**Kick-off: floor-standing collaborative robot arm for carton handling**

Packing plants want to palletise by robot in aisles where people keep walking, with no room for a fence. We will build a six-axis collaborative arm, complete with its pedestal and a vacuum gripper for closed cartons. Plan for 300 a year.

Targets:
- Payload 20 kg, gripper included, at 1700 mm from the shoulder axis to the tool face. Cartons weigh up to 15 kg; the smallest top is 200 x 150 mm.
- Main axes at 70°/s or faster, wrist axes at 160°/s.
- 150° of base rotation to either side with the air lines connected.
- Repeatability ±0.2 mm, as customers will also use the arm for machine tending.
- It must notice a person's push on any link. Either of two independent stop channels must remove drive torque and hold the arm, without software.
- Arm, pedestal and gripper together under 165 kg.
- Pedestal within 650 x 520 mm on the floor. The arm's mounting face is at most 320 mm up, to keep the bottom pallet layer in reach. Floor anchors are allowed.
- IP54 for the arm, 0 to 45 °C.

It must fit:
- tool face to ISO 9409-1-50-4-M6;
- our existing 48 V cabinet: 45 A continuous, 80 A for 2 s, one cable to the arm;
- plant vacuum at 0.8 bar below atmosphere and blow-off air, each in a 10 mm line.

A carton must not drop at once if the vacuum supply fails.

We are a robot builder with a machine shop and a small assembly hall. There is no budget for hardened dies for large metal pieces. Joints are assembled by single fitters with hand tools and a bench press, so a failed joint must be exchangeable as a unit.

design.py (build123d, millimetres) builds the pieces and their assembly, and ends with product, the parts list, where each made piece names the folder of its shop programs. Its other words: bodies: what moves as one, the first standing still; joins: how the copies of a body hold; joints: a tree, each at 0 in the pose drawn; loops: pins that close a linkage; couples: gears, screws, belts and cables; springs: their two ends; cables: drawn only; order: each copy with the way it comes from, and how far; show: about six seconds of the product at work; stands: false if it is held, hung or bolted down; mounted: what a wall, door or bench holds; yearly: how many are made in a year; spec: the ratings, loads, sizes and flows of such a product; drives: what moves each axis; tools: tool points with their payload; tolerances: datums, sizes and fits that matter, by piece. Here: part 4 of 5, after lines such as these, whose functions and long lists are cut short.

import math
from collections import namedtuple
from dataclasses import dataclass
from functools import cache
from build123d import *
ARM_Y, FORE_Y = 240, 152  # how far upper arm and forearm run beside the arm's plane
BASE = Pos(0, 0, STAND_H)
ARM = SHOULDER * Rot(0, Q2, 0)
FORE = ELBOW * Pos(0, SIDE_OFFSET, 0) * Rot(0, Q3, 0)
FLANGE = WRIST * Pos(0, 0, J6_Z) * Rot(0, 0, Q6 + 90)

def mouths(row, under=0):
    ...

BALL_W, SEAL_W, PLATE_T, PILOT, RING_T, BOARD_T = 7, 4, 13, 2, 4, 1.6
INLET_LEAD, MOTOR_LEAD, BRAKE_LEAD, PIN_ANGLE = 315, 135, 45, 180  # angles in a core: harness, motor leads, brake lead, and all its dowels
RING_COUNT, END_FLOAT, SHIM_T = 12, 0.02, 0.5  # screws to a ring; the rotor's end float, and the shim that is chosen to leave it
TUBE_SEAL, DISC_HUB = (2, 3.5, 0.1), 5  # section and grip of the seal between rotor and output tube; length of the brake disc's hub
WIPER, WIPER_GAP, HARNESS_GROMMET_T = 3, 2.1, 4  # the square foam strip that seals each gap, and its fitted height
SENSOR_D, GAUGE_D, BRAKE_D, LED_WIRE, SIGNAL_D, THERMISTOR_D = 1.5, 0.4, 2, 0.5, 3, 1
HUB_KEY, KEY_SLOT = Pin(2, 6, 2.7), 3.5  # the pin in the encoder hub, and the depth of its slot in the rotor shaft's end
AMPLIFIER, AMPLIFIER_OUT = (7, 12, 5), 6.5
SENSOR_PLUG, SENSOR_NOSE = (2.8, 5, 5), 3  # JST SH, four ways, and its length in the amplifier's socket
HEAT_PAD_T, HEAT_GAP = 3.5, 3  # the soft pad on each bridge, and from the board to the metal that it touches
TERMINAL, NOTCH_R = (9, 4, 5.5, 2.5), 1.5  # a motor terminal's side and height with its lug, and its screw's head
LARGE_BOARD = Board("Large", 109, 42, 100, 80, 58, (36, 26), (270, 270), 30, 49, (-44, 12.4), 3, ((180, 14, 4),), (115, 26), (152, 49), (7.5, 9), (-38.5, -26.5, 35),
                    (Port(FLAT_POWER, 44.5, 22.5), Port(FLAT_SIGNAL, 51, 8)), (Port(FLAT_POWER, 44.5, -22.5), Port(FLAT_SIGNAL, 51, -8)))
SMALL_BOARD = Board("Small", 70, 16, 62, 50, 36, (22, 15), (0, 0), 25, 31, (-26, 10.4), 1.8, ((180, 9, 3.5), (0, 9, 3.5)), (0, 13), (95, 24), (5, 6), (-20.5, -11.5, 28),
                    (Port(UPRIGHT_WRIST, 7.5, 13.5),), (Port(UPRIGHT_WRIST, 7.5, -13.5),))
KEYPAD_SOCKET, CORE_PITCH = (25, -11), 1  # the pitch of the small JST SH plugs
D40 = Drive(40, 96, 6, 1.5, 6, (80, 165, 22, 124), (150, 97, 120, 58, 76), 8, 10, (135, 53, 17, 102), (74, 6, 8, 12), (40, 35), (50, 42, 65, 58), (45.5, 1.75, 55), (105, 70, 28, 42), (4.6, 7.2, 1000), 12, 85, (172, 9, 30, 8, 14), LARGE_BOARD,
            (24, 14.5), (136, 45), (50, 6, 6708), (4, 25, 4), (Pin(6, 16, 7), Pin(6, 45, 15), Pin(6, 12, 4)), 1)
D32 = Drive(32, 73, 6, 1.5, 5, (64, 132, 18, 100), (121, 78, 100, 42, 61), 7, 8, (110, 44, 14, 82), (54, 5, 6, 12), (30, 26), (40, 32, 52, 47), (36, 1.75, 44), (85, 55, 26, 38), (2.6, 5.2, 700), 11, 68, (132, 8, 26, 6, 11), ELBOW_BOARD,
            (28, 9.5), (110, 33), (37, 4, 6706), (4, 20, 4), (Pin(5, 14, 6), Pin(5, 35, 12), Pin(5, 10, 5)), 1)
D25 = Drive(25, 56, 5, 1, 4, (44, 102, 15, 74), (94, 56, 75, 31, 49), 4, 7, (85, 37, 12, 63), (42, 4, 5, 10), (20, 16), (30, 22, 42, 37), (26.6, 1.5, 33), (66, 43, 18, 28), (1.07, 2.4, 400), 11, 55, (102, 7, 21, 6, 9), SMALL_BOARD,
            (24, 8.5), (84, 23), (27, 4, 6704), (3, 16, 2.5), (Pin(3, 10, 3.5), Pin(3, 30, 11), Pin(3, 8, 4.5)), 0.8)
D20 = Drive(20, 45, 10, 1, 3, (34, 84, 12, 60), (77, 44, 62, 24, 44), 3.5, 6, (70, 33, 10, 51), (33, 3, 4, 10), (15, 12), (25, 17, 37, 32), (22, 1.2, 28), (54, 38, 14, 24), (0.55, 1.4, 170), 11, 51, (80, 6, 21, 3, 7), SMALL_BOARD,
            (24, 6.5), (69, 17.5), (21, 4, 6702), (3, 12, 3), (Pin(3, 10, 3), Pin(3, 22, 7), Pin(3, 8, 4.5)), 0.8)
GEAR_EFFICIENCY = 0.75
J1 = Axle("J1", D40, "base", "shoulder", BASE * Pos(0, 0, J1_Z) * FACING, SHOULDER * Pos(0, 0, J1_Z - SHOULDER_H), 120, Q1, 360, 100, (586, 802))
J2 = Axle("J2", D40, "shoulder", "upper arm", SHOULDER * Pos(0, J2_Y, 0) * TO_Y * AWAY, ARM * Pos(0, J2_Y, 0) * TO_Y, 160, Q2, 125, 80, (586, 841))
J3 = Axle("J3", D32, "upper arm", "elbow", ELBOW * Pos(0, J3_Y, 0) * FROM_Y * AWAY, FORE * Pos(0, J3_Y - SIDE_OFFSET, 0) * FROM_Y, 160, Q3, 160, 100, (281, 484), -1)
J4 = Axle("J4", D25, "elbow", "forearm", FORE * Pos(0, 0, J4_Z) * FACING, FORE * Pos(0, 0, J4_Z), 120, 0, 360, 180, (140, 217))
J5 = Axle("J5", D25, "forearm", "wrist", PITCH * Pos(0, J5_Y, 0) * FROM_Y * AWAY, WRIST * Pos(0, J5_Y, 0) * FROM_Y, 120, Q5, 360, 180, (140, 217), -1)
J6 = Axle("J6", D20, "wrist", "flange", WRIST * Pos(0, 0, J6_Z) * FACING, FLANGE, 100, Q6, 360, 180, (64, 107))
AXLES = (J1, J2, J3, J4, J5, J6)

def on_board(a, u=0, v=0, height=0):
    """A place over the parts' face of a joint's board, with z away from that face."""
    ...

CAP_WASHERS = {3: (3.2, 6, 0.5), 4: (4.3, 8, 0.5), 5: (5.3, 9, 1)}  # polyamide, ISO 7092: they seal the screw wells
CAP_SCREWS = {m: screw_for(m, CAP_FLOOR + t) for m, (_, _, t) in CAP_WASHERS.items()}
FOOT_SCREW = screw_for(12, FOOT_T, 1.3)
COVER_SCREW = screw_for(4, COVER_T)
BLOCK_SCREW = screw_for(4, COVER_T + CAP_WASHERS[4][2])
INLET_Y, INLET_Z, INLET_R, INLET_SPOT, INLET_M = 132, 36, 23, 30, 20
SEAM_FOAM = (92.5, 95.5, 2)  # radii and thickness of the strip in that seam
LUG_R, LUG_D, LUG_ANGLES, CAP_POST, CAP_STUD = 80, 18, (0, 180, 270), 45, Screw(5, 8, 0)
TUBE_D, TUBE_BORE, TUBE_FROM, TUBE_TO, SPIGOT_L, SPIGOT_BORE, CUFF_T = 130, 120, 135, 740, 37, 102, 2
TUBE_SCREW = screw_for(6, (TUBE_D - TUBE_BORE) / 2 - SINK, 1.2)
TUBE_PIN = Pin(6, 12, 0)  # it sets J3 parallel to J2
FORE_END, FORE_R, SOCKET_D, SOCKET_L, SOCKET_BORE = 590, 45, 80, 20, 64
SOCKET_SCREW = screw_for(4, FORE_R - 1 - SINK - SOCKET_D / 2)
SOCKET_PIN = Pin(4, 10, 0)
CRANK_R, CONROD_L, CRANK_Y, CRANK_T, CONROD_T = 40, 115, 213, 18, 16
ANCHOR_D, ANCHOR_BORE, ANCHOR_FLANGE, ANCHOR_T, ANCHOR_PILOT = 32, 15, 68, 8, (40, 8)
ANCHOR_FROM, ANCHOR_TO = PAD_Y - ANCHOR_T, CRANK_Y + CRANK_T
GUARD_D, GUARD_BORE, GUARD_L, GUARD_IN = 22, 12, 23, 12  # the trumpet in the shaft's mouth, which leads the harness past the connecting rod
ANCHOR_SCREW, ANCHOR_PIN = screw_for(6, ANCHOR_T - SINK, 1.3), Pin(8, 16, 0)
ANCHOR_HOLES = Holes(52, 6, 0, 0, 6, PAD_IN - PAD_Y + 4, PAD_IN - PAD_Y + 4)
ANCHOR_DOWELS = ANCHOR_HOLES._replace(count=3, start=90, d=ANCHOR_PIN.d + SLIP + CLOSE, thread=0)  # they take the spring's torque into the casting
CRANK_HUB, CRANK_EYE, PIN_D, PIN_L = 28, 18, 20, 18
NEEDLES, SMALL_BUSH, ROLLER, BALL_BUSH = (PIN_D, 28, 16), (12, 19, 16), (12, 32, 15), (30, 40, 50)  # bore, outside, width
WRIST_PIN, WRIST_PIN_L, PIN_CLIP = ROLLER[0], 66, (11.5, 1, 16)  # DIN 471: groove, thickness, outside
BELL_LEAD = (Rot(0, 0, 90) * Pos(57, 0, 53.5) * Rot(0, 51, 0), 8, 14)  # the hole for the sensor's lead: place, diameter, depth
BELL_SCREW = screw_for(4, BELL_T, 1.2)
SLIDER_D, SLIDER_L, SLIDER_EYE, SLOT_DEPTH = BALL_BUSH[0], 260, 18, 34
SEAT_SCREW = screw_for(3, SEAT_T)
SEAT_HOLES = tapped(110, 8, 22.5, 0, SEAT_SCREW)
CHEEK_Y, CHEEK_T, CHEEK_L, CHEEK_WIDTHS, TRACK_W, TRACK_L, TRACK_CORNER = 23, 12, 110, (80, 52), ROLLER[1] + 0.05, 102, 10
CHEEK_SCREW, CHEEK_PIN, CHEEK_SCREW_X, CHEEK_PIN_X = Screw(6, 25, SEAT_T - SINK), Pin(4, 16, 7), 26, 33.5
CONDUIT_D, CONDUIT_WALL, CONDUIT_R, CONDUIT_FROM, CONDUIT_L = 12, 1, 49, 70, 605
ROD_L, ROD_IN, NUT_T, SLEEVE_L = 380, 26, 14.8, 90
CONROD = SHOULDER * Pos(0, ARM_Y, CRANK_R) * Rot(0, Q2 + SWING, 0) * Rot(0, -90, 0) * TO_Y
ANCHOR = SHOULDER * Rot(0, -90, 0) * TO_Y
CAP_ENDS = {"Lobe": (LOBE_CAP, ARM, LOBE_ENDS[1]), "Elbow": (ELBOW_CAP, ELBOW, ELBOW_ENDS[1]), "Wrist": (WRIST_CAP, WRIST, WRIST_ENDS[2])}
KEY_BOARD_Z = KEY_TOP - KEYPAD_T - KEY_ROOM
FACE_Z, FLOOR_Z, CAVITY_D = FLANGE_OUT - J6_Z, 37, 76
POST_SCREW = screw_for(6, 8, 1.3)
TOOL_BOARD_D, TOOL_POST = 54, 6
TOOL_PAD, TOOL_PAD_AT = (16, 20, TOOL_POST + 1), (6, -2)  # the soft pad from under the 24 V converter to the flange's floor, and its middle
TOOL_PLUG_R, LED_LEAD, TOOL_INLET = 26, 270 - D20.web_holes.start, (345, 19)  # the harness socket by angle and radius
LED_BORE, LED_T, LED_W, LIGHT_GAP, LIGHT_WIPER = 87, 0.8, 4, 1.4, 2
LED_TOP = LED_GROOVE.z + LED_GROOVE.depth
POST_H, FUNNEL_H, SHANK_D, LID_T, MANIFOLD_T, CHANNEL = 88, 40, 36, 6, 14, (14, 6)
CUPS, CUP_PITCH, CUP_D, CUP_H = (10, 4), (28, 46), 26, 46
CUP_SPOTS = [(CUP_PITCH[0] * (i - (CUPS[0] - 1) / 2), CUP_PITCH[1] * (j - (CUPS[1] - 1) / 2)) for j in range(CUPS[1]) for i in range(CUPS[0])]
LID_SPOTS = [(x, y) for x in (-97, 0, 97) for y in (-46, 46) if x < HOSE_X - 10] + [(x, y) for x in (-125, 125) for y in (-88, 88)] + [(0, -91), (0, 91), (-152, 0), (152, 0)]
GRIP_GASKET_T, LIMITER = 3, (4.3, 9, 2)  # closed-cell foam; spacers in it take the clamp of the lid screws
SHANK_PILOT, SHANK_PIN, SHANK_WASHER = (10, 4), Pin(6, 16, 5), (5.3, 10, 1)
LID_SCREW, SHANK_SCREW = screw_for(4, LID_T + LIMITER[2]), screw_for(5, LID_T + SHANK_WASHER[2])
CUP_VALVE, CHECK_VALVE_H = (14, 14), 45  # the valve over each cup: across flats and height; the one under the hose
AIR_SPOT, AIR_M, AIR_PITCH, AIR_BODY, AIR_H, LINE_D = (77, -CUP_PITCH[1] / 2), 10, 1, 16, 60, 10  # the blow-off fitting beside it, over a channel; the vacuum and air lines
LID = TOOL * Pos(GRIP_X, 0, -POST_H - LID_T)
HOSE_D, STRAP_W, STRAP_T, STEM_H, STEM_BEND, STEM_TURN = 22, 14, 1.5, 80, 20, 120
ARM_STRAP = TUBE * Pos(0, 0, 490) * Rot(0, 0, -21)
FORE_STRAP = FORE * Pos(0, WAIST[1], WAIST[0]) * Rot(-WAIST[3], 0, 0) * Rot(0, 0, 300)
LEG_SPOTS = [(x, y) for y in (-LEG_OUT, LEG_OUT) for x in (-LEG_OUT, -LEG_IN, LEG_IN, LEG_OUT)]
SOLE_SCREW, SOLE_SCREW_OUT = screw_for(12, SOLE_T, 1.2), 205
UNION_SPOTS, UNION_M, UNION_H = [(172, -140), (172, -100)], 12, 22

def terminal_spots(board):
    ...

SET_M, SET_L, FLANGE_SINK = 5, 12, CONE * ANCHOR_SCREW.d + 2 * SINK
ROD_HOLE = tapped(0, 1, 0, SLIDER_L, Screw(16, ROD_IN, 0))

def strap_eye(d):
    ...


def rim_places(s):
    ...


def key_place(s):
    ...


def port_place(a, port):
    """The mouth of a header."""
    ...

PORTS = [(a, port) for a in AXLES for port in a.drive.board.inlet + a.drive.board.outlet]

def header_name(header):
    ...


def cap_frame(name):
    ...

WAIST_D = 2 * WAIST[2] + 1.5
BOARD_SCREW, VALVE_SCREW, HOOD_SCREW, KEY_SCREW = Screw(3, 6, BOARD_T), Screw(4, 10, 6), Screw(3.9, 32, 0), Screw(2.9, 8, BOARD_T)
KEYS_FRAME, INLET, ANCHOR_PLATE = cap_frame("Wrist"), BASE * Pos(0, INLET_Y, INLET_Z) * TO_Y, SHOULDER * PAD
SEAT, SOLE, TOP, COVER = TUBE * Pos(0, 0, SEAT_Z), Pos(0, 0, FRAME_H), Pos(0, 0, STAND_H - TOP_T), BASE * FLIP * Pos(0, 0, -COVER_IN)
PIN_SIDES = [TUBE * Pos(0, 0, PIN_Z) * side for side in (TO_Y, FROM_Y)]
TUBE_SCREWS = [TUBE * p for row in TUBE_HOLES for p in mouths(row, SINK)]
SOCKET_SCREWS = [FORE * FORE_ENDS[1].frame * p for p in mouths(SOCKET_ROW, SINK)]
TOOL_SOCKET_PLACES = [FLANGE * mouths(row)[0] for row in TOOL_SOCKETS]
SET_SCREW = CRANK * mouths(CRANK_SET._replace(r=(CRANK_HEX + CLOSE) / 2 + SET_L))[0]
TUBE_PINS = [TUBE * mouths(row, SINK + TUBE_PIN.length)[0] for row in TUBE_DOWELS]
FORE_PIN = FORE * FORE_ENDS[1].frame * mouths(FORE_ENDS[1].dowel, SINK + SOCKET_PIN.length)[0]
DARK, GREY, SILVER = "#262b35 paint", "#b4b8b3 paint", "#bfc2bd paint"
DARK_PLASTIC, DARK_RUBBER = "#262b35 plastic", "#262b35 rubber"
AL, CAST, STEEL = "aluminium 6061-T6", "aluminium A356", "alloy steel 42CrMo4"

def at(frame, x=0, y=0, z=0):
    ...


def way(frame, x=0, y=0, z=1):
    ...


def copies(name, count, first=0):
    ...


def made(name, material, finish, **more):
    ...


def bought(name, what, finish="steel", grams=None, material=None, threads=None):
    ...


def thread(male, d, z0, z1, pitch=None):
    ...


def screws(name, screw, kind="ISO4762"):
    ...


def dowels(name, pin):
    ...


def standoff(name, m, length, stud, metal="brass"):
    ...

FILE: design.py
def band(name, width, t, finish=DARK_RUBBER):
    return bought(name, f"self-adhesive EPDM strip {width:g} x {t:g}", finish, material="rubber EPDM")


def foam(name, what):
    return bought(name, f"self-adhesive {what}", "black rubber", material="foam")


def sealing_washer(name, m):
    return bought(name, "polyamide sealing washer {:g}x{:g}x{:g}".format(*CAP_WASHERS[m]), "black plastic", material="PA6")


def cap_fixings(name, m):
    return screws(f"{name} cap screw", CAP_SCREWS[m]) | sealing_washer(f"{name} cap washer", m)


def circlip(name, shaft, t):
    return {name: {"bought": f"circlip DIN 471 {shaft}x{t}", "finish": "blackened steel", "material": "spring steel", "flexible": True}}


def gap_pad(name, length, width, thickness):
    return bought(f"{name} heat pad", f"self-adhesive soft thermal gap pad 6 W/mK, {length:g} x {width} x {thickness}", "light grey rubber", material="silicone")


def heat_pad(board):
    start, end, width = board.bridge
    return gap_pad(board.name, end - start, width, HEAT_PAD_T)


# Grams of gear set, crossed-roller bearing, stator, rotor and brake; the brake's N m; the ball bearing.
# Gear sets and ball bearings are catalogue sizes. Motors, brakes and crossed-roller bearings are their suppliers' specials, and their figures are estimates.
BOUGHT_UNITS = {40: (1700, 2600, 1250, 390, 480, 6, 6810), 32: (890, 1350, 800, 215, 300, 4, 6808), 25: (420, 700, 330, 73, 120, 1.5, 6806), 20: (280, 400, 170, 35, 105, 0.8, 6805)}


def core_pieces(s):
    n, (gear, cross, stator, rotor, brake, holds, ball) = s.size, BOUGHT_UNITS[s.size]
    reducer, rollers = f"strain wave reducer set, size {n}, cup type", f"crossed roller bearing {s.cross[0]}x{s.cross[1]}x{s.cross[2]}, sealed, with mounting holes"
    motor, clutch = f"frameless brushless motor {s.stator[0]} mm 48 V {s.motor[2]} W {s.motor[0]} Nm, with 10k winding thermistor", f"spring-applied brake 48 V {holds} Nm"
    balls, tail = f"ball bearing {ball}-2RS {s.shaft[0]}x{s.shaft[2]}x{BALL_W}", f"ball bearing {s.tail[2]}-2RS {s.tube[0]}x{s.tail[0]}x{s.tail[1]}"
    return {
        **{k: v for name in ("Gear case", "Front plate", "Motor case", "Rear plate", "Output tube") for k, v in made(f"{name} {n}", AL, "aluminium").items()},
        **made(f"Rotor shaft {n}", STEEL, "blackened steel"),
        **made(f"Encoder hub {n}", "steel C45", "blackened steel"),
        **made(f"Output hub {n}", STEEL, "blackened steel"),
        **made(f"Torque sensor {n}", "stainless steel 420", "stainless steel"),
        **(made(f"Gap ring {n}", "PET", "white plastic") | foam(f"Gap wiper {n}", f"PTFE-faced foam strip {WIPER} x {WIPER}") if s is not D20 else {}),
        **made(f"Harness grommet {n}", "rubber EPDM", "black rubber"),
        **circlip(f"Circlip {n}", s.shaft[0] - 2, s.circlip[1]),
        **bought(f"Spline O-ring {n}", f"ORING {s.case_bore}x{s.cord}", "black rubber", material="rubber NBR"),
        **bought(f"Case O-ring {n}", f"ORING {s.registers[0]}x{s.cord}", "black rubber", material="rubber NBR"),
        **bought(f"Lead bush {n}", "polyamide insulating sleeve {:g}x{:g}x{:g}".format(*s.board.bush, s.lead_hole.depth + 1), "white plastic", material="PA6"),
        **band(f"Band {n}", s.band_w, s.band_t, DARK_RUBBER if s is not D20 else "#bfc2bd rubber"),
        **bought(f"Cross roller outer ring {n}", rollers, grams=round(0.58 * cross)),
        **bought(f"Cross roller inner ring {n}", rollers, grams=round(0.42 * cross)),
        **bought(f"Circular spline {n}", reducer, grams=round(0.45 * gear)),
        **bought(f"Flexspline {n}", reducer, grams=round(0.15 * gear)),
        **bought(f"Wave generator {n}", reducer, grams=round(0.4 * gear)),
        **bought(f"Shaft seal {n}", f"radial shaft seal {s.shaft[0]}x{s.shaft[3]}x{SEAL_W} NBR", "black rubber", material="rubber NBR"),
        **bought(f"Bearing outer ring {n}", balls),
        **bought(f"Bearing inner ring {n}", balls),
        **bought(f"Shim {n}", f"shim ring {s.shaft[2] - 5}x{s.shaft[2] - 0.2:g}x{SHIM_T}, chosen in steps of {END_FLOAT}", material="spring steel"),
        **bought(f"Stator {n}", motor, "copper", stator),
        **bought(f"Rotor {n}", motor, "dark grey paint", rotor),
        **bought(f"Brake {n}", clutch, "zinc steel", round(0.92 * brake)),
        **bought(f"Brake disc {n}", clutch, "blackened steel", round(0.08 * brake)),
        **bought(f"Tube seal {n}", f"spring-energised PTFE rotary lip seal {s.tube[0]}x{s.tube[0] + 2 * TUBE_SEAL[0]}x{TUBE_SEAL[1]}", "black plastic", material="PTFE"),
        **bought(f"Tail bearing outer ring {n}", tail),
        **bought(f"Tail bearing inner ring {n}", tail),
        **bought(f"Strain gauge {n}", "twin-grid foil strain gauge 2 x 1000 ohm", "#c98a2b plastic", 0.02, "plastic"),
        **{k: v for name, pin in zip(("Seat", "Hub", "Rim"), s.pins) for k, v in dowels(f"{name} dowel {n}", pin).items()},
        **screws(f"Case screw {n}", s.keep_screw),
        **bought(f"Motor encoder ring {n}", f"magnetic encoder ring {s.board.motor_ring} mm", "dark grey paint", material="stainless steel 430"),
        **bought(f"Output encoder ring {n}", f"absolute magnetic encoder ring {s.board.output_ring} mm, 20 bit", "dark grey paint", material="aluminium"),
        **screws(f"Ring screw {n}", s.ring_screw),
        **screws(f"Hub screw {n}", s.hub_screw),
        **screws(f"Flexspline screw {n}", s.flex_screw),
        **screws(f"Tie screw {n}", s.tie_screw),
        **screws(f"Brake screw {n}", s.brake_screw),
        **screws(f"Rim screw {n}", s.rim_screw, "ISO10642"),
    }


PIECES = {
    **{k: v for name in ("Floor bar", "Frame leg", "Frame plate") for k, v in made(name, "mild steel S235", "#2c302f paint").items()},
    **made("Sole plate", "mild steel S235", GREY),
    **made("Pedestal face", "mild steel S235", GREY),
    **made("Pedestal web", "mild steel S235", GREY),
    **made("Top plate", "mild steel S235", GREY),
    **made("Base", CAST, GREY),
    **made("Base cover", "aluminium 5052-H32", "aluminium"),
    **made("Heat block", AL, "aluminium"),
    **{k: v for name in ("Shoulder housing", "Upper arm root", "Elbow housing", "Elbow link", "Forearm", "Pitch housing", "Wrist housing") for k, v in made(name, CAST, DARK).items()},
    **made("Upper arm tube", AL, SILVER),
    **{k: v for name in ("Shoulder", *CAP_ENDS) for k, v in made(f"{name} cap", "PC-ABS", DARK_PLASTIC).items()},
    **{k: v for name in ("Base", *CAP_ENDS) for k, v in made(f"{name} gasket", "foam", "black rubber").items()},
    **made("Gripper gasket", "foam", "black rubber"),
    **{k: v for name, (cap, *_) in CAP_ENDS.items() for k, v in cap_fixings(name, cap.m).items()},
    **made("Keypad", "silicone", "light grey rubber"),
    **{k: v for name in ("Large drive", "Elbow drive", "Small drive", "Tool", "Keypad") for k, v in made(f"{name} board", "FR4", "green").items()},
    **{k: v for s in (D40, D32, D25, D20) for k, v in core_pieces(s).items()},
    **made("Anchor shaft", STEEL, "blackened steel"),
    **made("Anchor flange", "steel C45", DARK),
    **made("Crank", STEEL, "blackened steel"),
    **made("Connecting rod", "steel C45", "blackened steel"),
    **made("Slider", "hardened shaft steel", "steel", threads=[thread(False, 16, SLIDER_L, SLIDER_L - ROD_HOLE.thread)]),
    **made("Guide cheek", STEEL, "blackened steel"),
    **made("Window liner", "PA12", "white plastic"),
    **made("Harness guard", "PA12", "white plastic"),
    **made("Bearing bell", AL, "aluminium"),
    **made("Spring seat", AL, "aluminium"),
    **made("Spring cap", AL, "aluminium"),
    **made("Balance spring", "spring steel", "blue paint"),
    **made("Harness conduit", "stainless steel 304", "stainless steel"),
    **made("Conduit stay", "rubber EPDM", "black rubber"),
    **made("Light ring", "acrylic", "#fff3d0 plastic"),
    **made("Tool flange", AL, "aluminium"),
    **made("Gripper post", AL, "aluminium"),
    **made("Gripper lid", "aluminium 5052-H32", "black paint"),
    **made("Manifold", AL, "black paint"),
    **made("Gripper hood", "ABS", "#b9bcc2 plastic"),
    "Foot dowel": {"bought": "ISO2338 8x24"},
    "Tool dowel": {"bought": "ISO2338 6x14"},
    **dowels("Hub key", HUB_KEY),
    **dowels("Cheek dowel", CHEEK_PIN),
    **dowels("Shank dowel", SHANK_PIN),
    **dowels("Tube dowel", TUBE_PIN),
    **dowels("Forearm dowel", SOCKET_PIN),
    **dowels("Anchor dowel", ANCHOR_PIN),
    "Set screw": {"bought": f"ISO4026 M{SET_M}x{SET_L}"},
    "Spring rod": {"bought": f"ROD M16x{ROD_L}"},
    "Lock nut": {"bought": "ISO4032 M16"},
    "Preload nut": {"bought": "ISO4032 M16"},
    "Shank washer": {"bought": f"ISO7089 M{SHANK_SCREW.d}"},
    "Keypad screw": {"bought": f"TAPPING {KEY_SCREW.d}x{KEY_SCREW.length}"},
    "Hood screw": {"bought": f"TAPPING {HOOD_SCREW.d}x{HOOD_SCREW.length}"},
    **screws("Foot screw", FOOT_SCREW),
    **screws("Sole screw", SOLE_SCREW),
    **screws("Cover screw", COVER_SCREW),
    **screws("Block screw", BLOCK_SCREW),
    **sealing_washer("Block washer", BLOCK_SCREW.d),
    **cap_fixings("Shoulder", CAP_STUD.d),
    **screws("Tube screw", TUBE_SCREW, "ISO10642"),
    **screws("Forearm screw", SOCKET_SCREW, "ISO10642"),
    **screws("Board screw", BOARD_SCREW),
    **screws("Tool board screw", BOARD_SCREW),
    **screws("Anchor screw", ANCHOR_SCREW, "ISO10642"),
    **screws("Bell screw", BELL_SCREW),
    **screws("Seat screw", SEAT_SCREW),
    **screws("Cheek screw", CHEEK_SCREW, "ISO10642"),
    **screws("Post screw", POST_SCREW),
    **screws("Lid screw", LID_SCREW),
    **screws("Valve screw", VALVE_SCREW),
    **screws("Shank screw", SHANK_SCREW),
    **standoff("Cap standoff", CAP_STUD.d, CAP_POST, CAP_STUD.length, "steel"),
    **standoff("Large standoff", 3, LARGE_BOARD.standoff, 5),
    **standoff("Small standoff", 3, SMALL_BOARD.standoff, 5),
    **standoff("Tool standoff", 3, TOOL_POST, 5),
    **foam("Seam foam", f"EPDM foam strip {SEAM_FOAM[1] - SEAM_FOAM[0]:g} x {SEAM_FOAM[2]}"),
    **foam("Light ring wiper", f"PTFE-faced foam strip {WIPER} x {LIGHT_WIPER}"),
    **band("Base band", D40.band_w, D40.band_t, "#b4b8b3 rubber"),
    **band("Cuff band", SPIGOT_L, CUFF_T),
    **band("Forearm band", SOCKET_L, 1),
    **bought("Arm socket", "M23 hybrid panel socket, 48 V, four 30 A and six 5 A contacts, M20x1.5", "nickel", 70, "brass", [thread(True, INLET_M, 0, -12, 1.5)]),
    **bought("Tool socket", "M8 panel socket, 8 pins, 24 V 1.5 A", "black paint", 5, "brass", [thread(True, 8, 0, -7, 1)]),
    **bought("Motor read head", "magnetic encoder read head 3.3 V", "black plastic", 1, "plastic"),
    **bought("Output read head", "absolute magnetic encoder read head 3.3 V, with non-volatile turn counter", "black plastic", 1, "plastic"),
    **bought("Gauge amplifier", "potted strain gauge amplifier 3.3 V, with JST SH socket", "black plastic", 1, "plastic"),
    **bought("Sensor plug", "keyed crimp plug JST SH, four ways", "white plastic", material="PA6"),
    **heat_pad(LARGE_BOARD),
    **heat_pad(SMALL_BOARD),
    **gap_pad("Tool", *TOOL_PAD),
    **bought("Motor terminal", "solder-in screw terminal M3 50 A, with ring lug", "brass", 3, "brass"),
    **{k: v for _, (header, *_) in PORTS for k, v in bought(header_name(header), f"{'right-angle' if header.flat else 'vertical'} header {header.plug.what}", "black plastic", material="PA6").items()},
    **{k: v for _, (header, *_) in PORTS for k, v in bought(f"{header.plug.name} plug", f"latching crimp plug {header.plug.what}", "black plastic", material="PA6").items()},
    **bought("LED strip", "flexible RGB LED strip 5 V 1 W, 4 mm", "white plastic", 2, "plastic"),
    **bought("Lead potting", "epoxy potting resin", "black plastic", material="plastic"),
    **bought("Anchor plug", f"ribbed blanking plug {ANCHOR_BORE} mm", DARK_PLASTIC, 2, "LDPE"),
    **bought("Crank bearing outer ring", "ball bearing 6207-2RS 35x72x17", grams=180),
    **bought("Crank bearing inner ring", "ball bearing 6207-2RS 35x72x17", grams=110),
    **bought("Crank pin", f"hardened and ground shoulder bolt {PIN_D} x {PIN_L}, M16 x {CRANK_T}", "blackened steel", threads=[thread(True, 16, 0, -CRANK_T)]),
    **bought("Big end bearing", "needle roller bearing NK 20/16, {}x{}x{}".format(*NEEDLES), grams=26),
    **bought("Small end bush", "needle roller bearing NK 12/16, {}x{}x{}".format(*SMALL_BUSH), grams=16),
    **bought("Wrist pin", f"hardened and ground hinge pin {WRIST_PIN} x {WRIST_PIN_L}, with two circlip grooves", material="bearing steel 100Cr6"),
    **circlip("Wrist pin circlip", WRIST_PIN, PIN_CLIP[1]),
    **{k: v for name, grams in (("inner ring", 26), ("tyre", 44)) for k, v in bought(f"Roller {name}", "needle bearing track roller NATR12-PP, {}x{}x{}".format(*ROLLER), grams=grams).items()},
    **bought("Slider bush", "sealed linear ball bushing KH3050-PP, {}x{}x{}".format(*BALL_BUSH), grams=95),
    **bought("Conduit end", f"rubber end grommet for {CONDUIT_D} mm tube", "black rubber", material="rubber EPDM"),
    **bought("Limiter washer", "spacer ring {:g}x{:g}x{:g}".format(*LIMITER), "aluminium", material="aluminium"),
    **bought("Vacuum valve", "vacuum release valve with pressure switch, 24 V 3 W", "dark grey plastic", 160, "plastic"),
    **bought("Check valve", "vacuum non-return valve, M16x1.5 male-female", "aluminium", 35, "aluminium", [thread(True, 16, 0, -LID_T, 1.5), thread(False, 16, CHECK_VALVE_H, CHECK_VALVE_H - 12, 1.5)]),
    **bought("Hose fitting", f"swivel hose elbow for a {LINE_D} mm line in a {HOSE_D} mm sleeve, M16x1.5", "aluminium", 55, "aluminium", [thread(True, 16, CHECK_VALVE_H, CHECK_VALVE_H - 9, 1.5)]),
    **bought("Blow-off fitting", f"push-in fitting {LINE_D} mm with non-return valve, M{AIR_M}x{AIR_PITCH}", "aluminium", 24, "aluminium", [thread(True, AIR_M, 0, -LID_T, AIR_PITCH)]),
    **bought("Cup valve", "self-closing flow valve for a suction cup, M10 male-female", "black paint", 6, "aluminium", [thread(True, 10, 8, 0), thread(False, 10, -CUP_VALVE[1], 9 - CUP_VALVE[1])]),
    **bought("Suction cup", f"bellows suction cup {CUP_D} mm on an M10 fitting", "#2f8a4c plastic", 7, "polyurethane", [thread(True, 10, 7 - CUP_VALVE[1], -CUP_VALVE[1])]),
    **bought("Line union", f"push-in union {LINE_D} mm, M{UNION_M}", "nickel", 25, "brass", [thread(True, UNION_M, 0, -10)]),
    **bought("Grommet", "rubber grommet 4 x 8", "black rubber", 1, "rubber EPDM"),
    **bought("Arm strap", "hook-and-loop hose strap, long", "white fabric", 15, "fabric"),
    **bought("Forearm strap", "hook-and-loop hose strap, short", "white fabric", 12, "fabric"),
}

BODIES = {
    "base": [],
    "shoulder": ["Shoulder housing-1", "Seam foam-1", "Shoulder cap-1", *copies("Cap standoff", 3), *copies("Shoulder cap washer", 3), *copies("Shoulder cap screw", 3), "Anchor shaft-1", "Window liner-1", "Harness guard-1", "Anchor flange-1", "Anchor plug-1", *copies("Anchor screw", ANCHOR_HOLES.count), *copies("Anchor dowel", ANCHOR_DOWELS.count), "Set screw-1", "Crank-1", "Crank pin-1", "Crank bearing inner ring-1"],
    "upper arm": ["Upper arm root-1", "Upper arm tube-1", "Elbow housing-1", *copies("Tube screw", 24), *copies("Tube dowel", 2), "Harness conduit-1", *copies("Conduit end", 2), "Conduit stay-1", *copies("Cuff band", 2), "Bearing bell-1", *copies("Bell screw", 6), "Crank bearing outer ring-1", "Spring seat-1", "Slider bush-1", *copies("Guide cheek", 2), *copies("Cheek dowel", 4), *copies("Cheek screw", 4), *copies("Seat screw", SEAT_HOLES.count), "Balance spring-1", "Arm strap-1"],
    "elbow": ["Elbow link-1"],
    "forearm": ["Forearm-1", "Pitch housing-1", *copies("Forearm screw", 8), "Forearm dowel-1", "Forearm band-1", "Forearm strap-1"],
    "wrist": ["Wrist housing-1", "Light ring wiper-1", "Keypad-1", "Keypad board-1", *copies("Keypad screw", 4)],
    "flange": ["Light ring-1", "LED strip-1", "Lead potting-1", "Tool flange-1", "Tool board-1", "Tool heat pad-1", *copies("Tool standoff", 4), *copies("Tool board screw", 4), *copies("Tool socket", 2), "Gripper post-1", "Tool dowel-1", *copies("Post screw", 4), "Gripper lid-1", "Gripper gasket-1", "Manifold-1", "Gripper hood-1", "Vacuum valve-1", "Check valve-1", "Hose fitting-1", "Blow-off fitting-1", "Grommet-1", *copies("Cup valve", len(CUP_SPOTS)), *copies("Limiter washer", len(LID_SPOTS)), *copies("Lid screw", len(LID_SPOTS)), *copies("Valve screw", 2), *copies("Shank dowel", 2), *copies("Shank washer", 4), *copies("Shank screw", 4), *copies("Hood screw", 2), *copies("Suction cup", len(CUP_SPOTS))],
    "connecting rod": ["Connecting rod-1", "Big end bearing-1", "Small end bush-1"],
    "slider": ["Slider-1", "Wrist pin-1", *copies("Roller inner ring", 2), *copies("Wrist pin circlip", 2), "Spring rod-1", "Lock nut-1", "Spring cap-1", *copies("Preload nut", 2)],
    **{f"roller {k}": [f"Roller tyre-{k}"] for k in (1, 2)},
}
for cap_name, cap_body in zip(CAP_ENDS, ("upper arm", "upper arm", "wrist")):
    BODIES[cap_body] += [f"{cap_name} cap-1", f"{cap_name} gasket-1", *copies(f"{cap_name} cap washer", 4), *copies(f"{cap_name} cap screw", 4)]

JOINS = [
    # MIG fillets
    *[[leg, plate, "weld"] for leg, (_, y) in zip(copies("Frame leg", len(LEG_SPOTS)), LEG_SPOTS) for plate in (f"Floor bar-{1 + (y > 0)}", "Frame plate-1")],
    *[[f"{plate}-1", f"Pedestal {side}-{k}", "weld"] for plate in ("Sole plate", "Top plate") for side in ("face", "web") for k in (1, 2)],
    *[[pin, "Top plate-1", "press"] for pin in copies("Foot dowel", 2)],
    *[[cuff, "Upper arm tube-1", "glue"] for cuff in copies("Cuff band", 2)],
    ["Slider bush-1", "Spring seat-1", "press"],
    *[[pin, f"Guide cheek-{k // 2 + 1}", "press"] for k, pin in enumerate(copies("Cheek dowel", 4))],
    # Structural epoxy; the screws hold these two spigots while it cures. The elbow's is a close fit and comes off, for the spring's nuts.
    ["Upper arm tube-1", "Upper arm root-1", "glue"],
    ["Pitch housing-1", "Forearm-1", "glue"],
    ["Tube dowel-1", "Upper arm root-1", "press"],
    ["Tube dowel-2", "Elbow housing-1", "press"],
    ["Forearm dowel-1", "Pitch housing-1", "press"],
    *[[name, "Anchor flange-1", "press"] for name in ("Anchor shaft-1", *copies("Anchor dowel", ANCHOR_DOWELS.count))],
    ["Crank-1", "Anchor shaft-1", "press"],
    ["Harness conduit-1", "Spring seat-1", "glue"],
    *[[name, "Harness conduit-1", "press"] for name in ("Conduit stay-1", *copies("Conduit end", 2))],
    *[[name, "Anchor shaft-1", "glue"] for name in ("Window liner-1", "Harness guard-1")],
    ["Forearm band-1", "Forearm-1", "glue"],
    ["Seam foam-1", "Shoulder housing-1", "glue"],
    ["Light ring wiper-1", "Wrist housing-1", "glue"],
    ["Anchor plug-1", "Anchor shaft-1", "press"],  # it holds by ribs that are not drawn
    ["Crank bearing outer ring-1", "Bearing bell-1", "press"],
    ["Crank bearing inner ring-1", "Anchor shaft-1", "press"],
    ["Big end bearing-1", "Connecting rod-1", "press"],
    ["Small end bush-1", "Connecting rod-1", "press"],
    ["Wrist pin-1", "Slider-1", "press"],
    ["Light ring-1", "Torque sensor 20-1", "glue"],
    ["LED strip-1", "Light ring-1", "glue"],
    ["Lead potting-1", "Torque sensor 20-1", "glue"],
    ["Tool heat pad-1", "Tool board-1", "glue"],
    *[[pin, "Gripper post-1", "press"] for pin in ("Tool dowel-1", *copies("Shank dowel", 2))],
    ["Arm strap-1", "Upper arm tube-1", "tie"],
    ["Forearm strap-1", "Forearm-1", "tie"],
]
JOINTS, COUPLES, DRIVES, FITTED, PINNED, CLOSED = [], [], [], {}, {}, {}
HOUSING = dict(zip(AXLES, ("Base-1", "Shoulder housing-1", "Elbow housing-1", "Elbow link-1", "Pitch housing-1", "Wrist housing-1")))
NEXT_LINK = dict(zip(AXLES, ("Shoulder housing-1", "Upper arm root-1", "Elbow link-1", "Forearm-1", "Wrist housing-1", "Tool flange-1")))


def put(what, direction=None, travel=60):
    step = {"put": what if isinstance(what, list) else [what]}
    return step | {"from": direction, "travel": travel} if direction else step


def wound(what):
    return {"put": [what], "in_place": "wound"}


def radially(names, places):
    return [put(name, way(place), 25) for name, place in zip(names, places)]


def group(name, steps, direction=None, travel=60):
    return [{"group": name, "steps": steps}, put(f"@{name}", direction, travel)]


def port_copy(k, name):
    """The copy at the kth port, among those for whose header name gives the same piece."""
    names = [name(port.header) for _, port in PORTS]
    return f"{names[k]}-{names[: k + 1].count(names[k])}"


def add_axle(a):
    """Lists one joint's bodies, joins, axes and steps of assembly."""
    s, nth, index = a.drive, [b for b in AXLES if b.drive is a.drive].index(a), AXLES.index(a)

    def all_of(name, count):
        return copies(f"{name} {s.size}", count, nth * count)

    def one(name):
        return all_of(name, 1)[0]

    outer, inner = all_of("Bearing outer ring", 2), all_of("Bearing inner ring", 2)
    board = f"{s.board.name} drive board-{[b for b in AXLES if b.drive.board is s.board].index(a) + 1}"
    size = "Small" if s.board is SMALL_BOARD else "Large"
    posts, pad, terminals = copies(f"{size} standoff", 4, index % 3 * 4), f"{size} heat pad-{index % 3 + 1}", copies("Motor terminal", 3, 3 * index)
    key, sensor_plug, o_rings = f"Hub key-{index + 1}", f"Sensor plug-{index + 1}", all_of("Spline O-ring", 2)
    ports = [(port_copy(k, header_name), port_copy(k, lambda header: f"{header.plug.name} plug"), way(port_place(a, port))) for k, (b, port) in enumerate(PORTS) if b is a]
    sockets, leads = [port[0] for port in ports], [port[1] for port in ports]
    heads, board_screws = [f"{kind} read head-{index + 1}" for kind in ("Motor", "Output")], copies("Board screw", 4, 4 * index)
    gauges = [f"Gauge amplifier-{index + 1}", *all_of("Strain gauge", 4)]
    cover = {J1: "Base band-1", J2: "Band 40-1"}.get(a, one("Band"))
    gap_seal = [one("Gap ring"), one("Gap wiper")] if a is not J6 else []
    grommet = [one("Harness grommet")] if a is not J2 else []
    ring_screws, hub_screws, rim_screws, tie_screws = (all_of(f"{kind} screw", RING_COUNT) for kind in ("Ring", "Hub", "Rim", "Tie"))
    flex_screws, brake_screws, case_screws = all_of("Flexspline screw", s.boss[3]), all_of("Brake screw", 3), all_of("Case screw", 3)

    fixed = ("Gear case", "Front plate", "Motor case", "Rear plate", "Cross roller outer ring", "Circular spline", "Case O-ring", "Shaft seal", "Shim", "Stator", "Lead bush", "Brake", "Seat dowel")
    BODIES[a.on] += [*map(one, fixed), *outer, *o_rings, *gap_seal, board, pad, *posts, *heads, *terminals, *sockets, *leads, *board_screws, *ring_screws, *tie_screws, *brake_screws, *case_screws]
    BODIES[a.moves] += [*map(one, ("Output hub", "Output tube", "Torque sensor", "Cross roller inner ring", "Flexspline", "Output encoder ring", "Tail bearing inner ring", "Hub dowel", "Rim dowel")), cover, *grommet, *gauges, sensor_plug, *hub_screws, *flex_screws, *rim_screws]
    BODIES[f"{a.name} rotor"] = [*map(one, ("Rotor shaft", "Rotor", "Wave generator", "Circlip", "Brake disc", "Tube seal", "Encoder hub", "Tail bearing outer ring", "Motor encoder ring")), key, *inner]
    # The wave generator and the brake's hub are light press fits: two flats drive them, and the circlip and the encoder hub keep them on.
    JOINS.extend([
        *[[name, one("Rotor shaft"), "press"] for name in (*inner, one("Wave generator"), one("Brake disc"), one("Tube seal"), one("Encoder hub"))],
        *[[one(f"{name} dowel"), seat_of, "press"] for name, seat_of in (("Seat", HOUSING[a]), ("Hub", one("Output hub")), ("Rim", NEXT_LINK[a]))],
        *[[lead, socket, "press"] for lead, socket in zip(leads, sockets)],
        [sensor_plug, gauges[0], "press"],
        [key, one("Encoder hub"), "press"],
        [pad, board, "glue"],
        [one("Lead bush"), one("Rear plate"), "glue"],
        [one("Rotor"), one("Rotor shaft"), "glue"],
        [one("Motor encoder ring"), one("Encoder hub"), "glue"],
        [one("Tail bearing outer ring"), one("Encoder hub"), "press"],
        *[[name, one("Front plate"), "press"] for name in (outer[0], one("Shaft seal"))],
        *[[name, board, "solder"] for name in (*heads, *terminals, *sockets)],
        *[[name, one("Torque sensor"), "glue"] for name in gauges],
        *[[name, one("Torque sensor"), "press"] for name in grommet],
        *[[name, under, "glue"] for name, under in zip(gap_seal, (HOUSING[a], *gap_seal))],
        [one("Stator"), one("Motor case"), "glue"],
        [one("Output tube"), one("Output hub"), "glue"],
        [one("Output encoder ring"), one("Output tube"), "glue"],
        [cover, NEXT_LINK[a], "glue"],
    ])
    hinge = {"type": "hinge", "on": a.on, "at": at(a.fixed), "axis": way(a.fixed, z=a.way)}
    JOINTS.extend([{"name": a.name, "moves": a.moves, "range": [-a.limit - a.angle, a.limit - a.angle], **hinge}, {"name": f"{a.name} rotor", "moves": f"{a.name} rotor", **hinge}])
    COUPLES.append({"follows": f"{a.name} rotor", "drive": a.name, "ratio": -a.ratio, "between": [one("Wave generator"), one("Flexspline")], "unit": True})
    rated, peak = (min(round(motor * a.ratio * GEAR_EFFICIENCY), gear) for motor, gear in zip(s.motor, a.bears))
    DRIVES.append({"joint": a.name, "by": [one("Stator"), one("Rotor")], "rated": rated, "peak": peak, "speed": a.speed, "brake": True})

    front, back = way(a.fixed), way(a.fixed, z=-1)
    # The brake's hub and the encoder hub are pressed on while the shaft's nose stands on an anvil, so that no bearing takes the force.
    motor = [
        put(one("Front plate")),
        put(one("Shaft seal"), back),
        *group(f"{a.name} shaft", [put(one("Rotor shaft")), put(one("Tube seal"), front), put(one("Rotor"), back, 100), put([inner[0], outer[0]], front), put([inner[1], outer[1]], back)], back),
        *group(f"{a.name} stator", [put(one("Motor case")), put(one("Stator"), back)], back, 100),
        *group(f"{a.name} rear plate", [put(one("Rear plate")), put([one("Shim"), one("Lead bush")], front)], back),
        put(one("Wave generator"), front),
        put(one("Circlip"), front),
        put([one("Brake"), one("Brake disc")], back),
        put(brake_screws, back),
        *group(f"{a.name} tail", [put(one("Encoder hub")), put(key, way(a.fixed * key_place(s)), 15), put([one("Tail bearing inner ring"), one("Tail bearing outer ring")], back)], back),
    ]
    # The flexspline is meshed while it is round and in view; the wave generator goes in last, on its motor.
    # Three O-rings close the grease room on the fixed side. On the output side the hub's face under the bearing and the threads of hub and flexspline screws take anaerobic sealant.
    core = [
        put(one("Gear case")),
        put(one("Case O-ring"), front),
        *group(f"{a.name} output", [put(one("Output hub")), put([one("Output tube"), one("Hub dowel")], front, 200), put(one("Flexspline"), back, 200), put(flex_screws, back, 200), put([one("Cross roller inner ring"), one("Cross roller outer ring")], front)], front, 200),
        put(case_screws, front),
        *group(f"{a.name} spline", [put(one("Circular spline")), put(o_rings[0], front), put(o_rings[1], back)], back, 140),
        *group(f"{a.name} motor", motor, back, 150),
        put(tie_screws, back, 110),
        put(one("Motor encoder ring"), back),
        put(posts, back),
        put(one("Output encoder ring"), back),
        *group(f"{a.name} board", [put(board), put(heads, front), put([*terminals, *sockets, pad], back)], back),
        put(board_screws, back),
    ]
    # The housings of J4 and J5 have no cover: their plugs go in while the core is outside, on the harness's spare loop. All others go in through a cover.
    # The sensor's lead is plugged into the board on the bench and hangs out of the output tube; its other plug goes into the amplifier once the sensor is on.
    plugged = [put(lead, direction, 12) for _, lead, direction in ports]
    light = [*group("light ring", [put("Light ring-1"), put("LED strip-1", back)], front), {"put": ["Lead potting-1"], "in_place": "poured"}] if a is J6 else []
    FITTED[a] = [
        put(one("Seat dowel"), front),
        *group(f"{a.name} core", core + plugged * (a in (J4, J5)), front, 220),
        put(ring_screws, front),
        *plugged * (a not in (J4, J5)),
        *([put(gap_seal[0], front), wound(gap_seal[1])] if gap_seal else [wound("Light ring wiper-1")]),
        *group(f"{a.name} sensor", [put(one("Torque sensor")), put(gauges, front), *light], front),
        put(hub_screws, front),
        *[put(name, front) for name in grommet],
        put(sensor_plug, front, 12),
    ]
    PINNED[a] = [put(NEXT_LINK[a]), put(one("Rim dowel"), way(a.out * mouths(s.rim_dowel)[0]), 20)]
    CLOSED[a] = [*radially(rim_screws, [a.out * p for p in rim_places(s)]), wound(cover)]


for axle in AXLES:
    add_axle(axle)


def capped(name, cap=None):
    out = way(cap_frame(name))
    return [put(f"{name} gasket-1", out), *(cap or [put(f"{name} cap-1", out)]), put(copies(f"{name} cap washer", 4), out, 90), put(copies(f"{name} cap screw", 4), out, 90)]


ABOVE, BELOW, OUTWARD, INWARD, ALONG_ARM = [0, 0, 1], [0, 0, -1], way(J2.out), way(J2.out, z=-1), way(ARM)
BASE_COVER = group("base cover", [put("Base cover-1"), put("Heat block-1", ABOVE), put(copies("Block washer", 2), BELOW), put(copies("Block screw", 2), BELOW)], BELOW)
CHEEKS = [step for k in range(2) for step in group(f"cheek {k + 1}", [put(f"Guide cheek-{k + 1}"), put(copies("Cheek dowel", 2, 2 * k), ALONG_ARM)], way(ARM, z=-1))]
ROLLERS = [step for k, side in enumerate(PIN_SIDES, 1) for step in (put([f"Roller inner ring-{k}", f"Roller tyre-{k}"], way(side)), put(f"Wrist pin circlip-{k}", way(side)))]
ORDER = [
    put(copies("Floor bar", 2)),
    put(copies("Frame leg", len(LEG_SPOTS)), ABOVE),
    put("Frame plate-1", ABOVE),
    *group("riser", [put("Sole plate-1"), put(copies("Pedestal web", 2), ABOVE), put(copies("Pedestal face", 2), ABOVE, 130), put("Top plate-1", ABOVE)], ABOVE),
    put(copies("Sole screw", 4), ABOVE),
    put([*copies("Foot dowel", 2), *copies("Line union", 2)], ABOVE),
    *group("base", [put("Base-1"), put("Arm socket-1", way(INLET)), *FITTED[J1], put("Base gasket-1", BELOW), *BASE_COVER, put(copies("Cover screw", 5), BELOW)], ABOVE),
    put(copies("Foot screw", 6), ABOVE),
    *group("shoulder", PINNED[J1], ABOVE),
    *CLOSED[J1],
    *FITTED[J2],
    *group("anchor shaft", [put("Anchor shaft-1"), put("Window liner-1", way(ANCHOR, 0, 1, 0)), put("Harness guard-1", OUTWARD)], OUTWARD, 340),
    *group("bell", [put("Bearing bell-1"), put(["Crank bearing outer ring-1", "Crank bearing inner ring-1"], OUTWARD)], OUTWARD, 110),
    put(copies("Bell screw", 6), OUTWARD, 100),
    *group("anchor", [put("Anchor flange-1"), put(copies("Anchor dowel", ANCHOR_DOWELS.count), INWARD)], INWARD),
    put([*copies("Anchor screw", ANCHOR_HOLES.count), "Anchor plug-1"], INWARD),
    put("Crank-1", OUTWARD),
    put("Set screw-1", way(SET_SCREW), 30),
    *group("lobe", PINNED[J2], OUTWARD, 150),
    *CLOSED[J2],
    *group("slider", [
        put("Slider-1"),
        *group("spring seat", [put("Spring seat-1"), put("Slider bush-1", ALONG_ARM), *CHEEKS, put(copies("Cheek screw", 4), ALONG_ARM, 170)], ALONG_ARM, 360),
        *group("connecting rod", [put("Connecting rod-1"), put(["Big end bearing-1", "Small end bush-1"], OUTWARD)], way(ARM, z=-1), 130),
        put("Wrist pin-1", OUTWARD, 100),
        *ROLLERS,
        put("Spring rod-1", ALONG_ARM),
        put("Lock nut-1", ALONG_ARM, 360),
    ], ALONG_ARM, 200),
    put(copies("Seat screw", SEAT_HOLES.count), ALONG_ARM),
    put("Crank pin-1", OUTWARD, 130),
    put("Balance spring-1", ALONG_ARM, 600),
    put("Spring cap-1", ALONG_ARM, 280),
    put("Preload nut-1", ALONG_ARM, 180),
    put("Preload nut-2", ALONG_ARM, 180),
    put("Harness conduit-1", ALONG_ARM, 700),
    put("Conduit end-1", way(ARM, z=-1), 15),
    put("Upper arm tube-1", ALONG_ARM, 640),
    put("Conduit stay-1", ALONG_ARM, 110),
    put("Conduit end-2", ALONG_ARM, 100),
    put("Elbow housing-1", ALONG_ARM, 80),
    *radially(copies("Tube dowel", 2), TUBE_PINS),
    *radially(copies("Tube screw", 24), TUBE_SCREWS),
    wound("Cuff band-1"),
    wound("Cuff band-2"),
    *FITTED[J3],
    *group("elbow link", PINNED[J3], way(J3.out)),
    *CLOSED[J3],
    *FITTED[J4],
    *group("forearm", PINNED[J4], way(J4.out)),
    *CLOSED[J4],
    put("Pitch housing-1", way(FORE)),
    put("Forearm dowel-1", way(FORE_PIN), 25),
    *radially(copies("Forearm screw", 8), SOCKET_SCREWS),
    wound("Forearm band-1"),
    *FITTED[J5],
    *group("wrist", PINNED[J5], way(J5.out)),
    *CLOSED[J5],
    *FITTED[J6],
    *group("tool flange", [*PINNED[J6], *radially(copies("Tool socket", 2), TOOL_SOCKET_PLACES), put(copies("Tool standoff", 4), ABOVE), *group("tool board", [put("Tool board-1"), put("Tool heat pad-1", BELOW)], ABOVE), put(copies("Tool board screw", 4), ABOVE)], BELOW),
    *CLOSED[J6],
    put(copies("Cap standoff", 3), ABOVE, 100),
    wound("Seam foam-1"),
    put("Shoulder cap-1", ABOVE, 100),
    put(copies("Shoulder cap washer", 3), ABOVE, 80),
    put(copies("Shoulder cap screw", 3), ABOVE, 80),
    *capped("Lobe"),
    *capped("Elbow"),
    *capped("Wrist", group("keypad", [put("Wrist cap-1"), put("Keypad-1", BELOW), put("Keypad board-1", BELOW), put(copies("Keypad screw", 4), BELOW)], ABOVE)),
    *group("post", [put("Gripper post-1"), put("Tool dowel-1", ABOVE), put(copies("Shank dowel", 2), BELOW)], BELOW),
    put(copies("Post screw", 4), BELOW, 100),
    *group("gripper", [put("Manifold-1"), put("Gripper gasket-1", ABOVE), put(copies("Limiter washer", len(LID_SPOTS)), ABOVE), put("Gripper lid-1", ABOVE), put(copies("Lid screw", len(LID_SPOTS)), ABOVE), put("Vacuum valve-1", ABOVE), put(copies("Valve screw", 2), ABOVE), put("Gripper hood-1", ABOVE, 90), put(copies("Hood screw", 2), BELOW), put(["Grommet-1", "Check valve-1"], ABOVE), put("Blow-off fitting-1", ABOVE), put("Hose fitting-1", ABOVE)], BELOW, 150),
    put(copies("Shank washer", 4), BELOW),
    put(copies("Shank screw", 4), BELOW),
    put(copies("Cup valve", len(CUP_SPOTS)), BELOW),
    put(copies("Suction cup", len(CUP_SPOTS)), BELOW),
    wound("Arm strap-1"),
    wound("Forearm strap-1"),
]
JOINTS += [
    {"name": "crank pin", "type": "hinge", "on": "shoulder", "moves": "connecting rod", "at": at(CONROD), "axis": OUTWARD},
    {"name": "spring stroke", "type": "slide", "on": "upper arm", "moves": "slider", "at": at(SEAT), "axis": ALONG_ARM},
    *[{"name": f"roller {k}", "type": "hinge", "on": "slider", "moves": f"roller {k}", "at": at(side, z=CHEEK_Y), "axis": OUTWARD} for k, side in enumerate(PIN_SIDES, 1)],
]


def cable(d, finish, *stretches):
    return {"d": d, "finish": finish, "through": [point for stretch in stretches for point in stretch]}


def through(body, frame, *rows):
    """Rows of a point and a direction in that frame."""
    return [[body, at(frame, *point), way(frame, *heading)] for point, heading in rows]


def radial(body, frame, angle, *rows):
    """Rows of (radius, z, outward, upward) in a half plane about the frame's z."""
    return through(body, frame * Rot(0, 0, angle), *[((r, 0, z), (out, 0, up)) for r, z, out, up in rows])


def sideways(body, frame, *rows):
    """Rows of (y, z, degrees from z toward y) in the plane of a link's two axes."""
    return through(body, frame, *[((0, y, z), (0, math.sin(math.radians(a)), math.cos(math.radians(a)))) for y, z, a in rows])


def side_by_side(count):
    """How far each core of a lead lies beside the middle of its plug."""
    return [CORE_PITCH * (k - (count - 1) / 2) for k in range(count)]


def over_board(a, *rows):
    """Rows of (u, v, height over the parts' face) and a direction, on a joint's board."""
    return through(a.on, on_board(a), *[((u, -v, h), (du, -dv, dh)) for (u, v, h), (du, dv, dh) in rows])


def tails(a, ports, sleeve, power=(), signal=()):
    """The power and the signal cores, from their plugs by those rows to the end of the harness's sleeve."""
    shared, first = len(ports) == 1, ports[0].header.plug
    starts = [through(a.on, port_place(a, port), ((side * shared * port.header.plug.width / 4, 0, port.header.plug.length), (0, 0, 1))) for port, side in ((ports[0], -1), (ports[-1], 1))]
    return [cable(d, finish, start, over_board(a, *rows, sleeve)) for d, finish, start, rows in zip((first.cores, SIGNAL_D), ("red rubber", "grey rubber"), starts, (power, signal))]


def leaving(a):
    return over_board(a, OUTLET_SLEEVES[a])


def arriving(a):
    place, heading = INLET_SLEEVES[a]
    return over_board(a, (place, tuple(-k for k in heading)))


def motor_cables(a):
    """Three phases in trefoil through the rear plate's bush, with the thermistor's lead beside them; then round the encoder ring and through the board's notch."""
    s, board, d = a.drive, a.drive.board, a.drive.board.phase_d
    notch = board.d / 2 - board.notches[0][2] / 2
    past_ring, lean = max(board.motor_ring / 2 + d + 1.5, (s.lead_r + notch) / 2), 1.4 * (s.lead_r - notch) / board.standoff

    def to_notch(r, angle, v, out=0):
        du, dv = r * math.cos(math.radians(angle)), r * math.sin(math.radians(angle))
        bush = [((-s.lead_r - du, dv, s.z_parts - z), (0, 0, 1)) for z in (s.z_rear + PILOT + 1, s.z_brake - 0.5)]
        return [*bush, ((-past_ring - out, 0.9 * v, s.z_parts - s.z_motor_ring), (lean, 0, 1)), ((-notch - out, v, 0), (0, v / 8, 1))]

    phases = [cable(d, "orange rubber", over_board(a, *to_notch(0.59 * d, 120 * side, side * (d + 0.3)), ((u - 4, v - 2 * side, TERMINAL[1] + d / 2), (1, side, 0)))) for side, (u, v) in zip((-1, 0, 1), terminal_spots(board))]
    angle, r = board.thermistor
    socket = ((r * math.cos(math.radians(angle)), r * math.sin(math.radians(angle)), 1), (0, 0, -1))
    return [*phases, cable(THERMISTOR_D, "white rubber", over_board(a, *to_notch(d / 2 + 0.7, 60, 1.5 * d + 0.7, 1.5), *TO_THERMISTOR_SOCKET[board.d], socket))]


def core_cables(a):
    s, board = a.drive, a.drive.board
    lane, gauge_r, foil = s.tube[1] / 2 - SENSOR_D / 2 - 0.5, s.web_holes.pcd / 2, s.z_web + GAUGE_D / 2 + 0.1
    amplifier, top, socket = s.tube[0] / 2 + AMPLIFIER_OUT, s.z_web + AMPLIFIER[2] - SENSOR_NOSE + SENSOR_PLUG[2], INLET_LEAD + board.sensor[0]
    lag = (a.fixed.inverse() * a.out * Rot(0, 0, 90 - socket) * Pos(1, 0, 0)).position
    lag, steps = math.degrees(math.atan2(lag.Y, lag.X)) - 720, 16  # two spare turns round the harness let the joint turn once each way
    start, run = s.z_board + 2, s.z_pilot - s.z_board - 2
    helix = [through(a.on, a.fixed * Rot(0, 0, socket + lag * k / steps), ((lane, 0, start + run * k / steps), (0, -lane * math.radians(lag), -run))) for k in range(steps - 1, 0, -1)]
    bow = radial(a.moves, a.out, 90, (amplifier, top, 0, 1), ((amplifier + lane) / 2, top + (amplifier - lane) / 2, -1, 0), (lane, top, 0, -1), (lane, s.z_pilot, 0, -1))
    sensor = [bow, *helix, radial(a.on, a.fixed, socket, (lane, start, 0, -1), (lane, s.z_parts - 5, 0, -1), ((lane + board.sensor[1]) / 2, s.z_parts - 10, 1, 0))]
    if a is J2:  # its lead twists with the harness in the anchor shaft, and comes round under the crank
        beside = (GUARD_BORE - SENSOR_D) / 2 - 0.5
        sensor = [
            bow[:1],
            through(a.moves, a.out * BELL_LEAD[0], ((0, 0, -10), (0, 0, 1)), ((0, 0, 2), (0, 0, 1))),
            sideways(a.moves, ARM, (CRANK_Y, -72, 90), (ARM_Y + 22, -64, 55), (ARM_Y + 40, -26, 0), (ANCHOR_TO + GUARD_L + 4, -beside, -90), (ANCHOR_TO - GUARD_IN, -beside, -90)),
            over_board(a, ((-beside, 0, -24), (0, 0, 1)), ((-2.9, 4, -2), (0, 1, 1)), ((-3.3, 16, 2.5), (0, 1, 0.3)), ((-6, 21, 7), (-0.8, 0.5, 0.3))),
        ]
    return [
        *motor_cables(a),
        cable(BRAKE_D, "yellow rubber", radial(a.on, a.fixed, BRAKE_LEAD, (s.brake_d / 2 + 0.5, s.z_brake - 3, (board.brake_r - s.brake_d / 2) / 8, -1), (board.brake_r, s.z_board + 1, 0, -1))),
        cable(SENSOR_D, "blue rubber", *sensor, radial(a.on, a.fixed, socket, (board.sensor[1], s.z_parts - 1, 0, 1))),
        cable(GAUGE_D, "copper", radial(a.moves, a.out, 90, (gauge_r, foil, -1, 0), (s.hub_d / 2 - 2, foil, -1, 0), (amplifier + AMPLIFIER[0] / 2, foil, -1, 0))),
        *[cable(GAUGE_D, "copper", *[through(a.moves, a.out * Rot(0, 0, start + turn), ((gauge_r, 0, foil), (0, 1, 0))) for turn in (0, 45, 90)]) for start in (90, 180, 270)],
    ]


def coil(body, frame, rows, shift=0):
    """A spare turn about the frame's z, by rows of (angle, radius, z, outward, upward)."""
    return [point for angle, r, z, out, up in rows for point in through(body, frame * Rot(0, 0, angle), ((r, 0, z + shift), (out, 1, up)))]


def light_wire(colour, beside):
    """From the LED strip through the groove and a hole of the sensor; its spare turn lets it be plugged while the tool flange is held off."""
    frame, z, bend = FLANGE * Rot(0, 0, LED_LEAD), LED_TOP - LED_WIRE / 2, 4 * LED_WIRE
    groove = radial("flange", frame * Pos(0, beside, 0), 0, (LED_BORE / 2 - LED_T, z, -1, 0), (WEB_HOLE_R + bend, z, -1, 0), (WEB_HOLE_R, z + bend, 0, 1))
    return cable(LED_WIRE, f"{colour} rubber", groove, coil("flange", frame, LED_LOOP, -0.6 * beside), radial("flange", frame * Pos(0, beside, 0), 0, (TOOL_PLUG_R - 5, TOOL_PARTS - 0.5, 0, 1)))


def keypad_wire(beside):
    """Its spare turn lets the wrist's cap be laid beside the housing."""
    socket, keys = on_board(J6, *KEYPAD_SOCKET) * Pos(0, beside, 0), KEYS_FRAME * Pos(0, beside, KEY_BOARD_Z - BOARD_T)
    return cable(0.7, "grey rubber", radial("wrist", socket, 0, (0, 0.5, 0, 1), (0, 14, 0, 1)), coil("wrist", on_board(J6), KEYPAD_LOOP, -0.75 * beside), radial("wrist", keys, 0, (0, -0.5, 0, 1)))


def hose(body, *rows):
    return through(body, BASE, *rows)


def black_line(union, into, first, last, top, down):
    """From the end of the white sleeve through the coil to its union."""
    turns = [(angle, COIL_R, top - COIL_PITCH * (angle - first) / 360, 0, -COIL_PITCH / (math.tau * COIL_R)) for angle in range(first, last + 1, 90)]
    return cable(LINE_D, "black rubber", hose("upper arm", HOSE_END), hose("base", *into), coil("base", LINE_COIL, turns), hose("base", down, ((*union, UNION_H), (0, 0, -1))))


CABLE_Y, CONDUIT_TO = ARM_Y + CONDUIT_R, CONDUIT_FROM + CONDUIT_L
TOOL_PARTS, WEB_HOLE_R = FLOOR_Z - TOOL_POST - BOARD_T, D20.web_holes.pcd / 2
HOSE_END, SOCKET_TIP, ON_LID = ((90, -262, 420), (0.15, 0.03, -1)), D20.skin + 8, LID * Pos(0, 0, LID_T)
# The black lines' slack lies in one coil beside the base, and pays out as J1 and J2 turn.
# For each line: its way to the coil; its first and last angle and its first height there; its way down to the union
LINE_COIL, COIL_R, COIL_PITCH = BASE * Pos(160, -120, 0), 50, 22
HOSE_TAILS = [
    ([((122, -262, 270), (0.4, 0.1, -1)), ((185, -205, 195), (0.6, 0.8, -0.5))], 360, 1260, 176, ((134, -163, 92), (1, -0.3, -1))),
    ([((110, -222, 240), (0.1, 0.5, -1))], 270, 1080, 170, ((193, -79, 86), (-0.55, 0.15, -1))),
]
HOSE_RUN = [
    *hose("forearm", ((-355, -648, 1122), (1, 0.1, 0.1)), ((-206, -599, 1237), (0.05, 0.35, 0.9)), ((-338, -464, 1396), (-0.9, 0.45, 0.05)), ((-570, -535, 1387), (-0.3, -0.88, -0.35)), ((-506, -646, 1281), (0.83, 0.05, -0.55))),
    *through("forearm", FORE_STRAP * Pos(strap_eye(WAIST_D), 0, 0), ((0, 0, 12), (0, 0, -1)), ((0, 0, -12), (0, 0, -1))),
    *hose("forearm", ((-356, -415, 1279), (0.63, 0.57, 0.52))),
    *hose("upper arm", ((-202, -359, 1267), (0.95, -0.25, -0.2)), ((-69, -336, 1108), (0.4, 0.2, -0.9))),
    *through("upper arm", ARM_STRAP * Pos(strap_eye(TUBE_D), 0, 0), ((0, 0, 12), (0, 0, -1)), ((0, 0, -12), (0, 0, -1))),
    *hose("upper arm", HOSE_END),
]
# Where the harness's sleeve ends at each board, and the way from the plugs into it.
INTO_BORE, PAST_RIM = (0, 0, -1), ((SMALL_BOARD.d / 2, 0, -6), (0, 0, -1))
INLET_SLEEVES = {J1: ((88, 12, -3), (1, -0.5, -0.4)), J2: ((88, 30, -22), (0, 0.3, -1)), J3: ((66, 0, -6), (1, 0, -0.6)), J4: ((7.5, 13.5, 36), (0, 0, 1)), J5: ((37.5, 0, -6), (0.5, 0, -1)), J6: PAST_RIM}
OUTLET_SLEEVES = {a: ((0, 0, -16 if a.drive is D40 else -2), INTO_BORE) for a in AXLES}
# Over the other plugs, down beside them, and in toward the axis.
OVER_THE_TOP = [((68, -22, 7), (1, 0.1, 0)), ((96, 10, 9), (0, 1, 0)), ((66, 44, 8), (-1, 0.1, 0)), ((26, 46, 8), (-1, -0.1, 0)), ((0.6, 22, 8), (-0.05, -1, -0.1)), ((0.6, 4.5, 2), (0, -1, -1))]
BESIDE_IT = [((86, 8, 12), (0.2, 1, 0.1)), ((64, 38, 10), (-1, 0.2, 0)), ((26, 40, 13), (-1, -0.15, 0)), ((-2, 26, 12), (-0.2, -1, -0.2)), ((-1.8, 14, 9), (0, -1, -0.2)), ((-1.8, 1.5, 3), (0, -1, -1.1))]
PITCH_LOOP = [(20, 16, -112, 1, 1), (90, 32, -98, 0, 0.2), (180, 32, -88, 0, 0.2), (270, 26, -76, 0, 0.25), (0, 26, -64, 0, 0.25)]
TOOL_LOOP = [(200, 11, 14, 2.5, 0.5), (290, 27, 15, 0, 0), (20, 28, 15, 0, 0), (110, 28, 16, 0, 0), (200, 28, 17, 0, 0), (290, 19, 16, -0.45, 0)]
LED_LOOP = [(15, 31, 12.5, 0.1, 0.1), *[(angle, 31.5, 12 + angle / 40, 0, 0.05) for angle in range(60, 301, 60)], (340, 26, 21, -0.6, 0.2)]
KEYPAD_LOOP = [(55, 26.5, 25, 0, 0.2), *[(angle, 26.5, 27, 0, 0) for angle in range(110, 261, 50)], (300, 17, 30.5, -1.2, 0)]
TO_THERMISTOR_SOCKET = {LARGE_BOARD.d: [((-52, 14, 6.5), (0.3, 1, 0.1)), ((-47, 21, 7), (1, 0.7, 0))], SMALL_BOARD.d: [((-31, 14, 6), (0.3, 1, 0)), ((-21, 26.5, 6), (1, 0.6, 0)), ((-9, 30.5, 7), (1, -0.1, 0.1)), ((-3.5, 27, 7), (0.6, -1, -0.2))]}
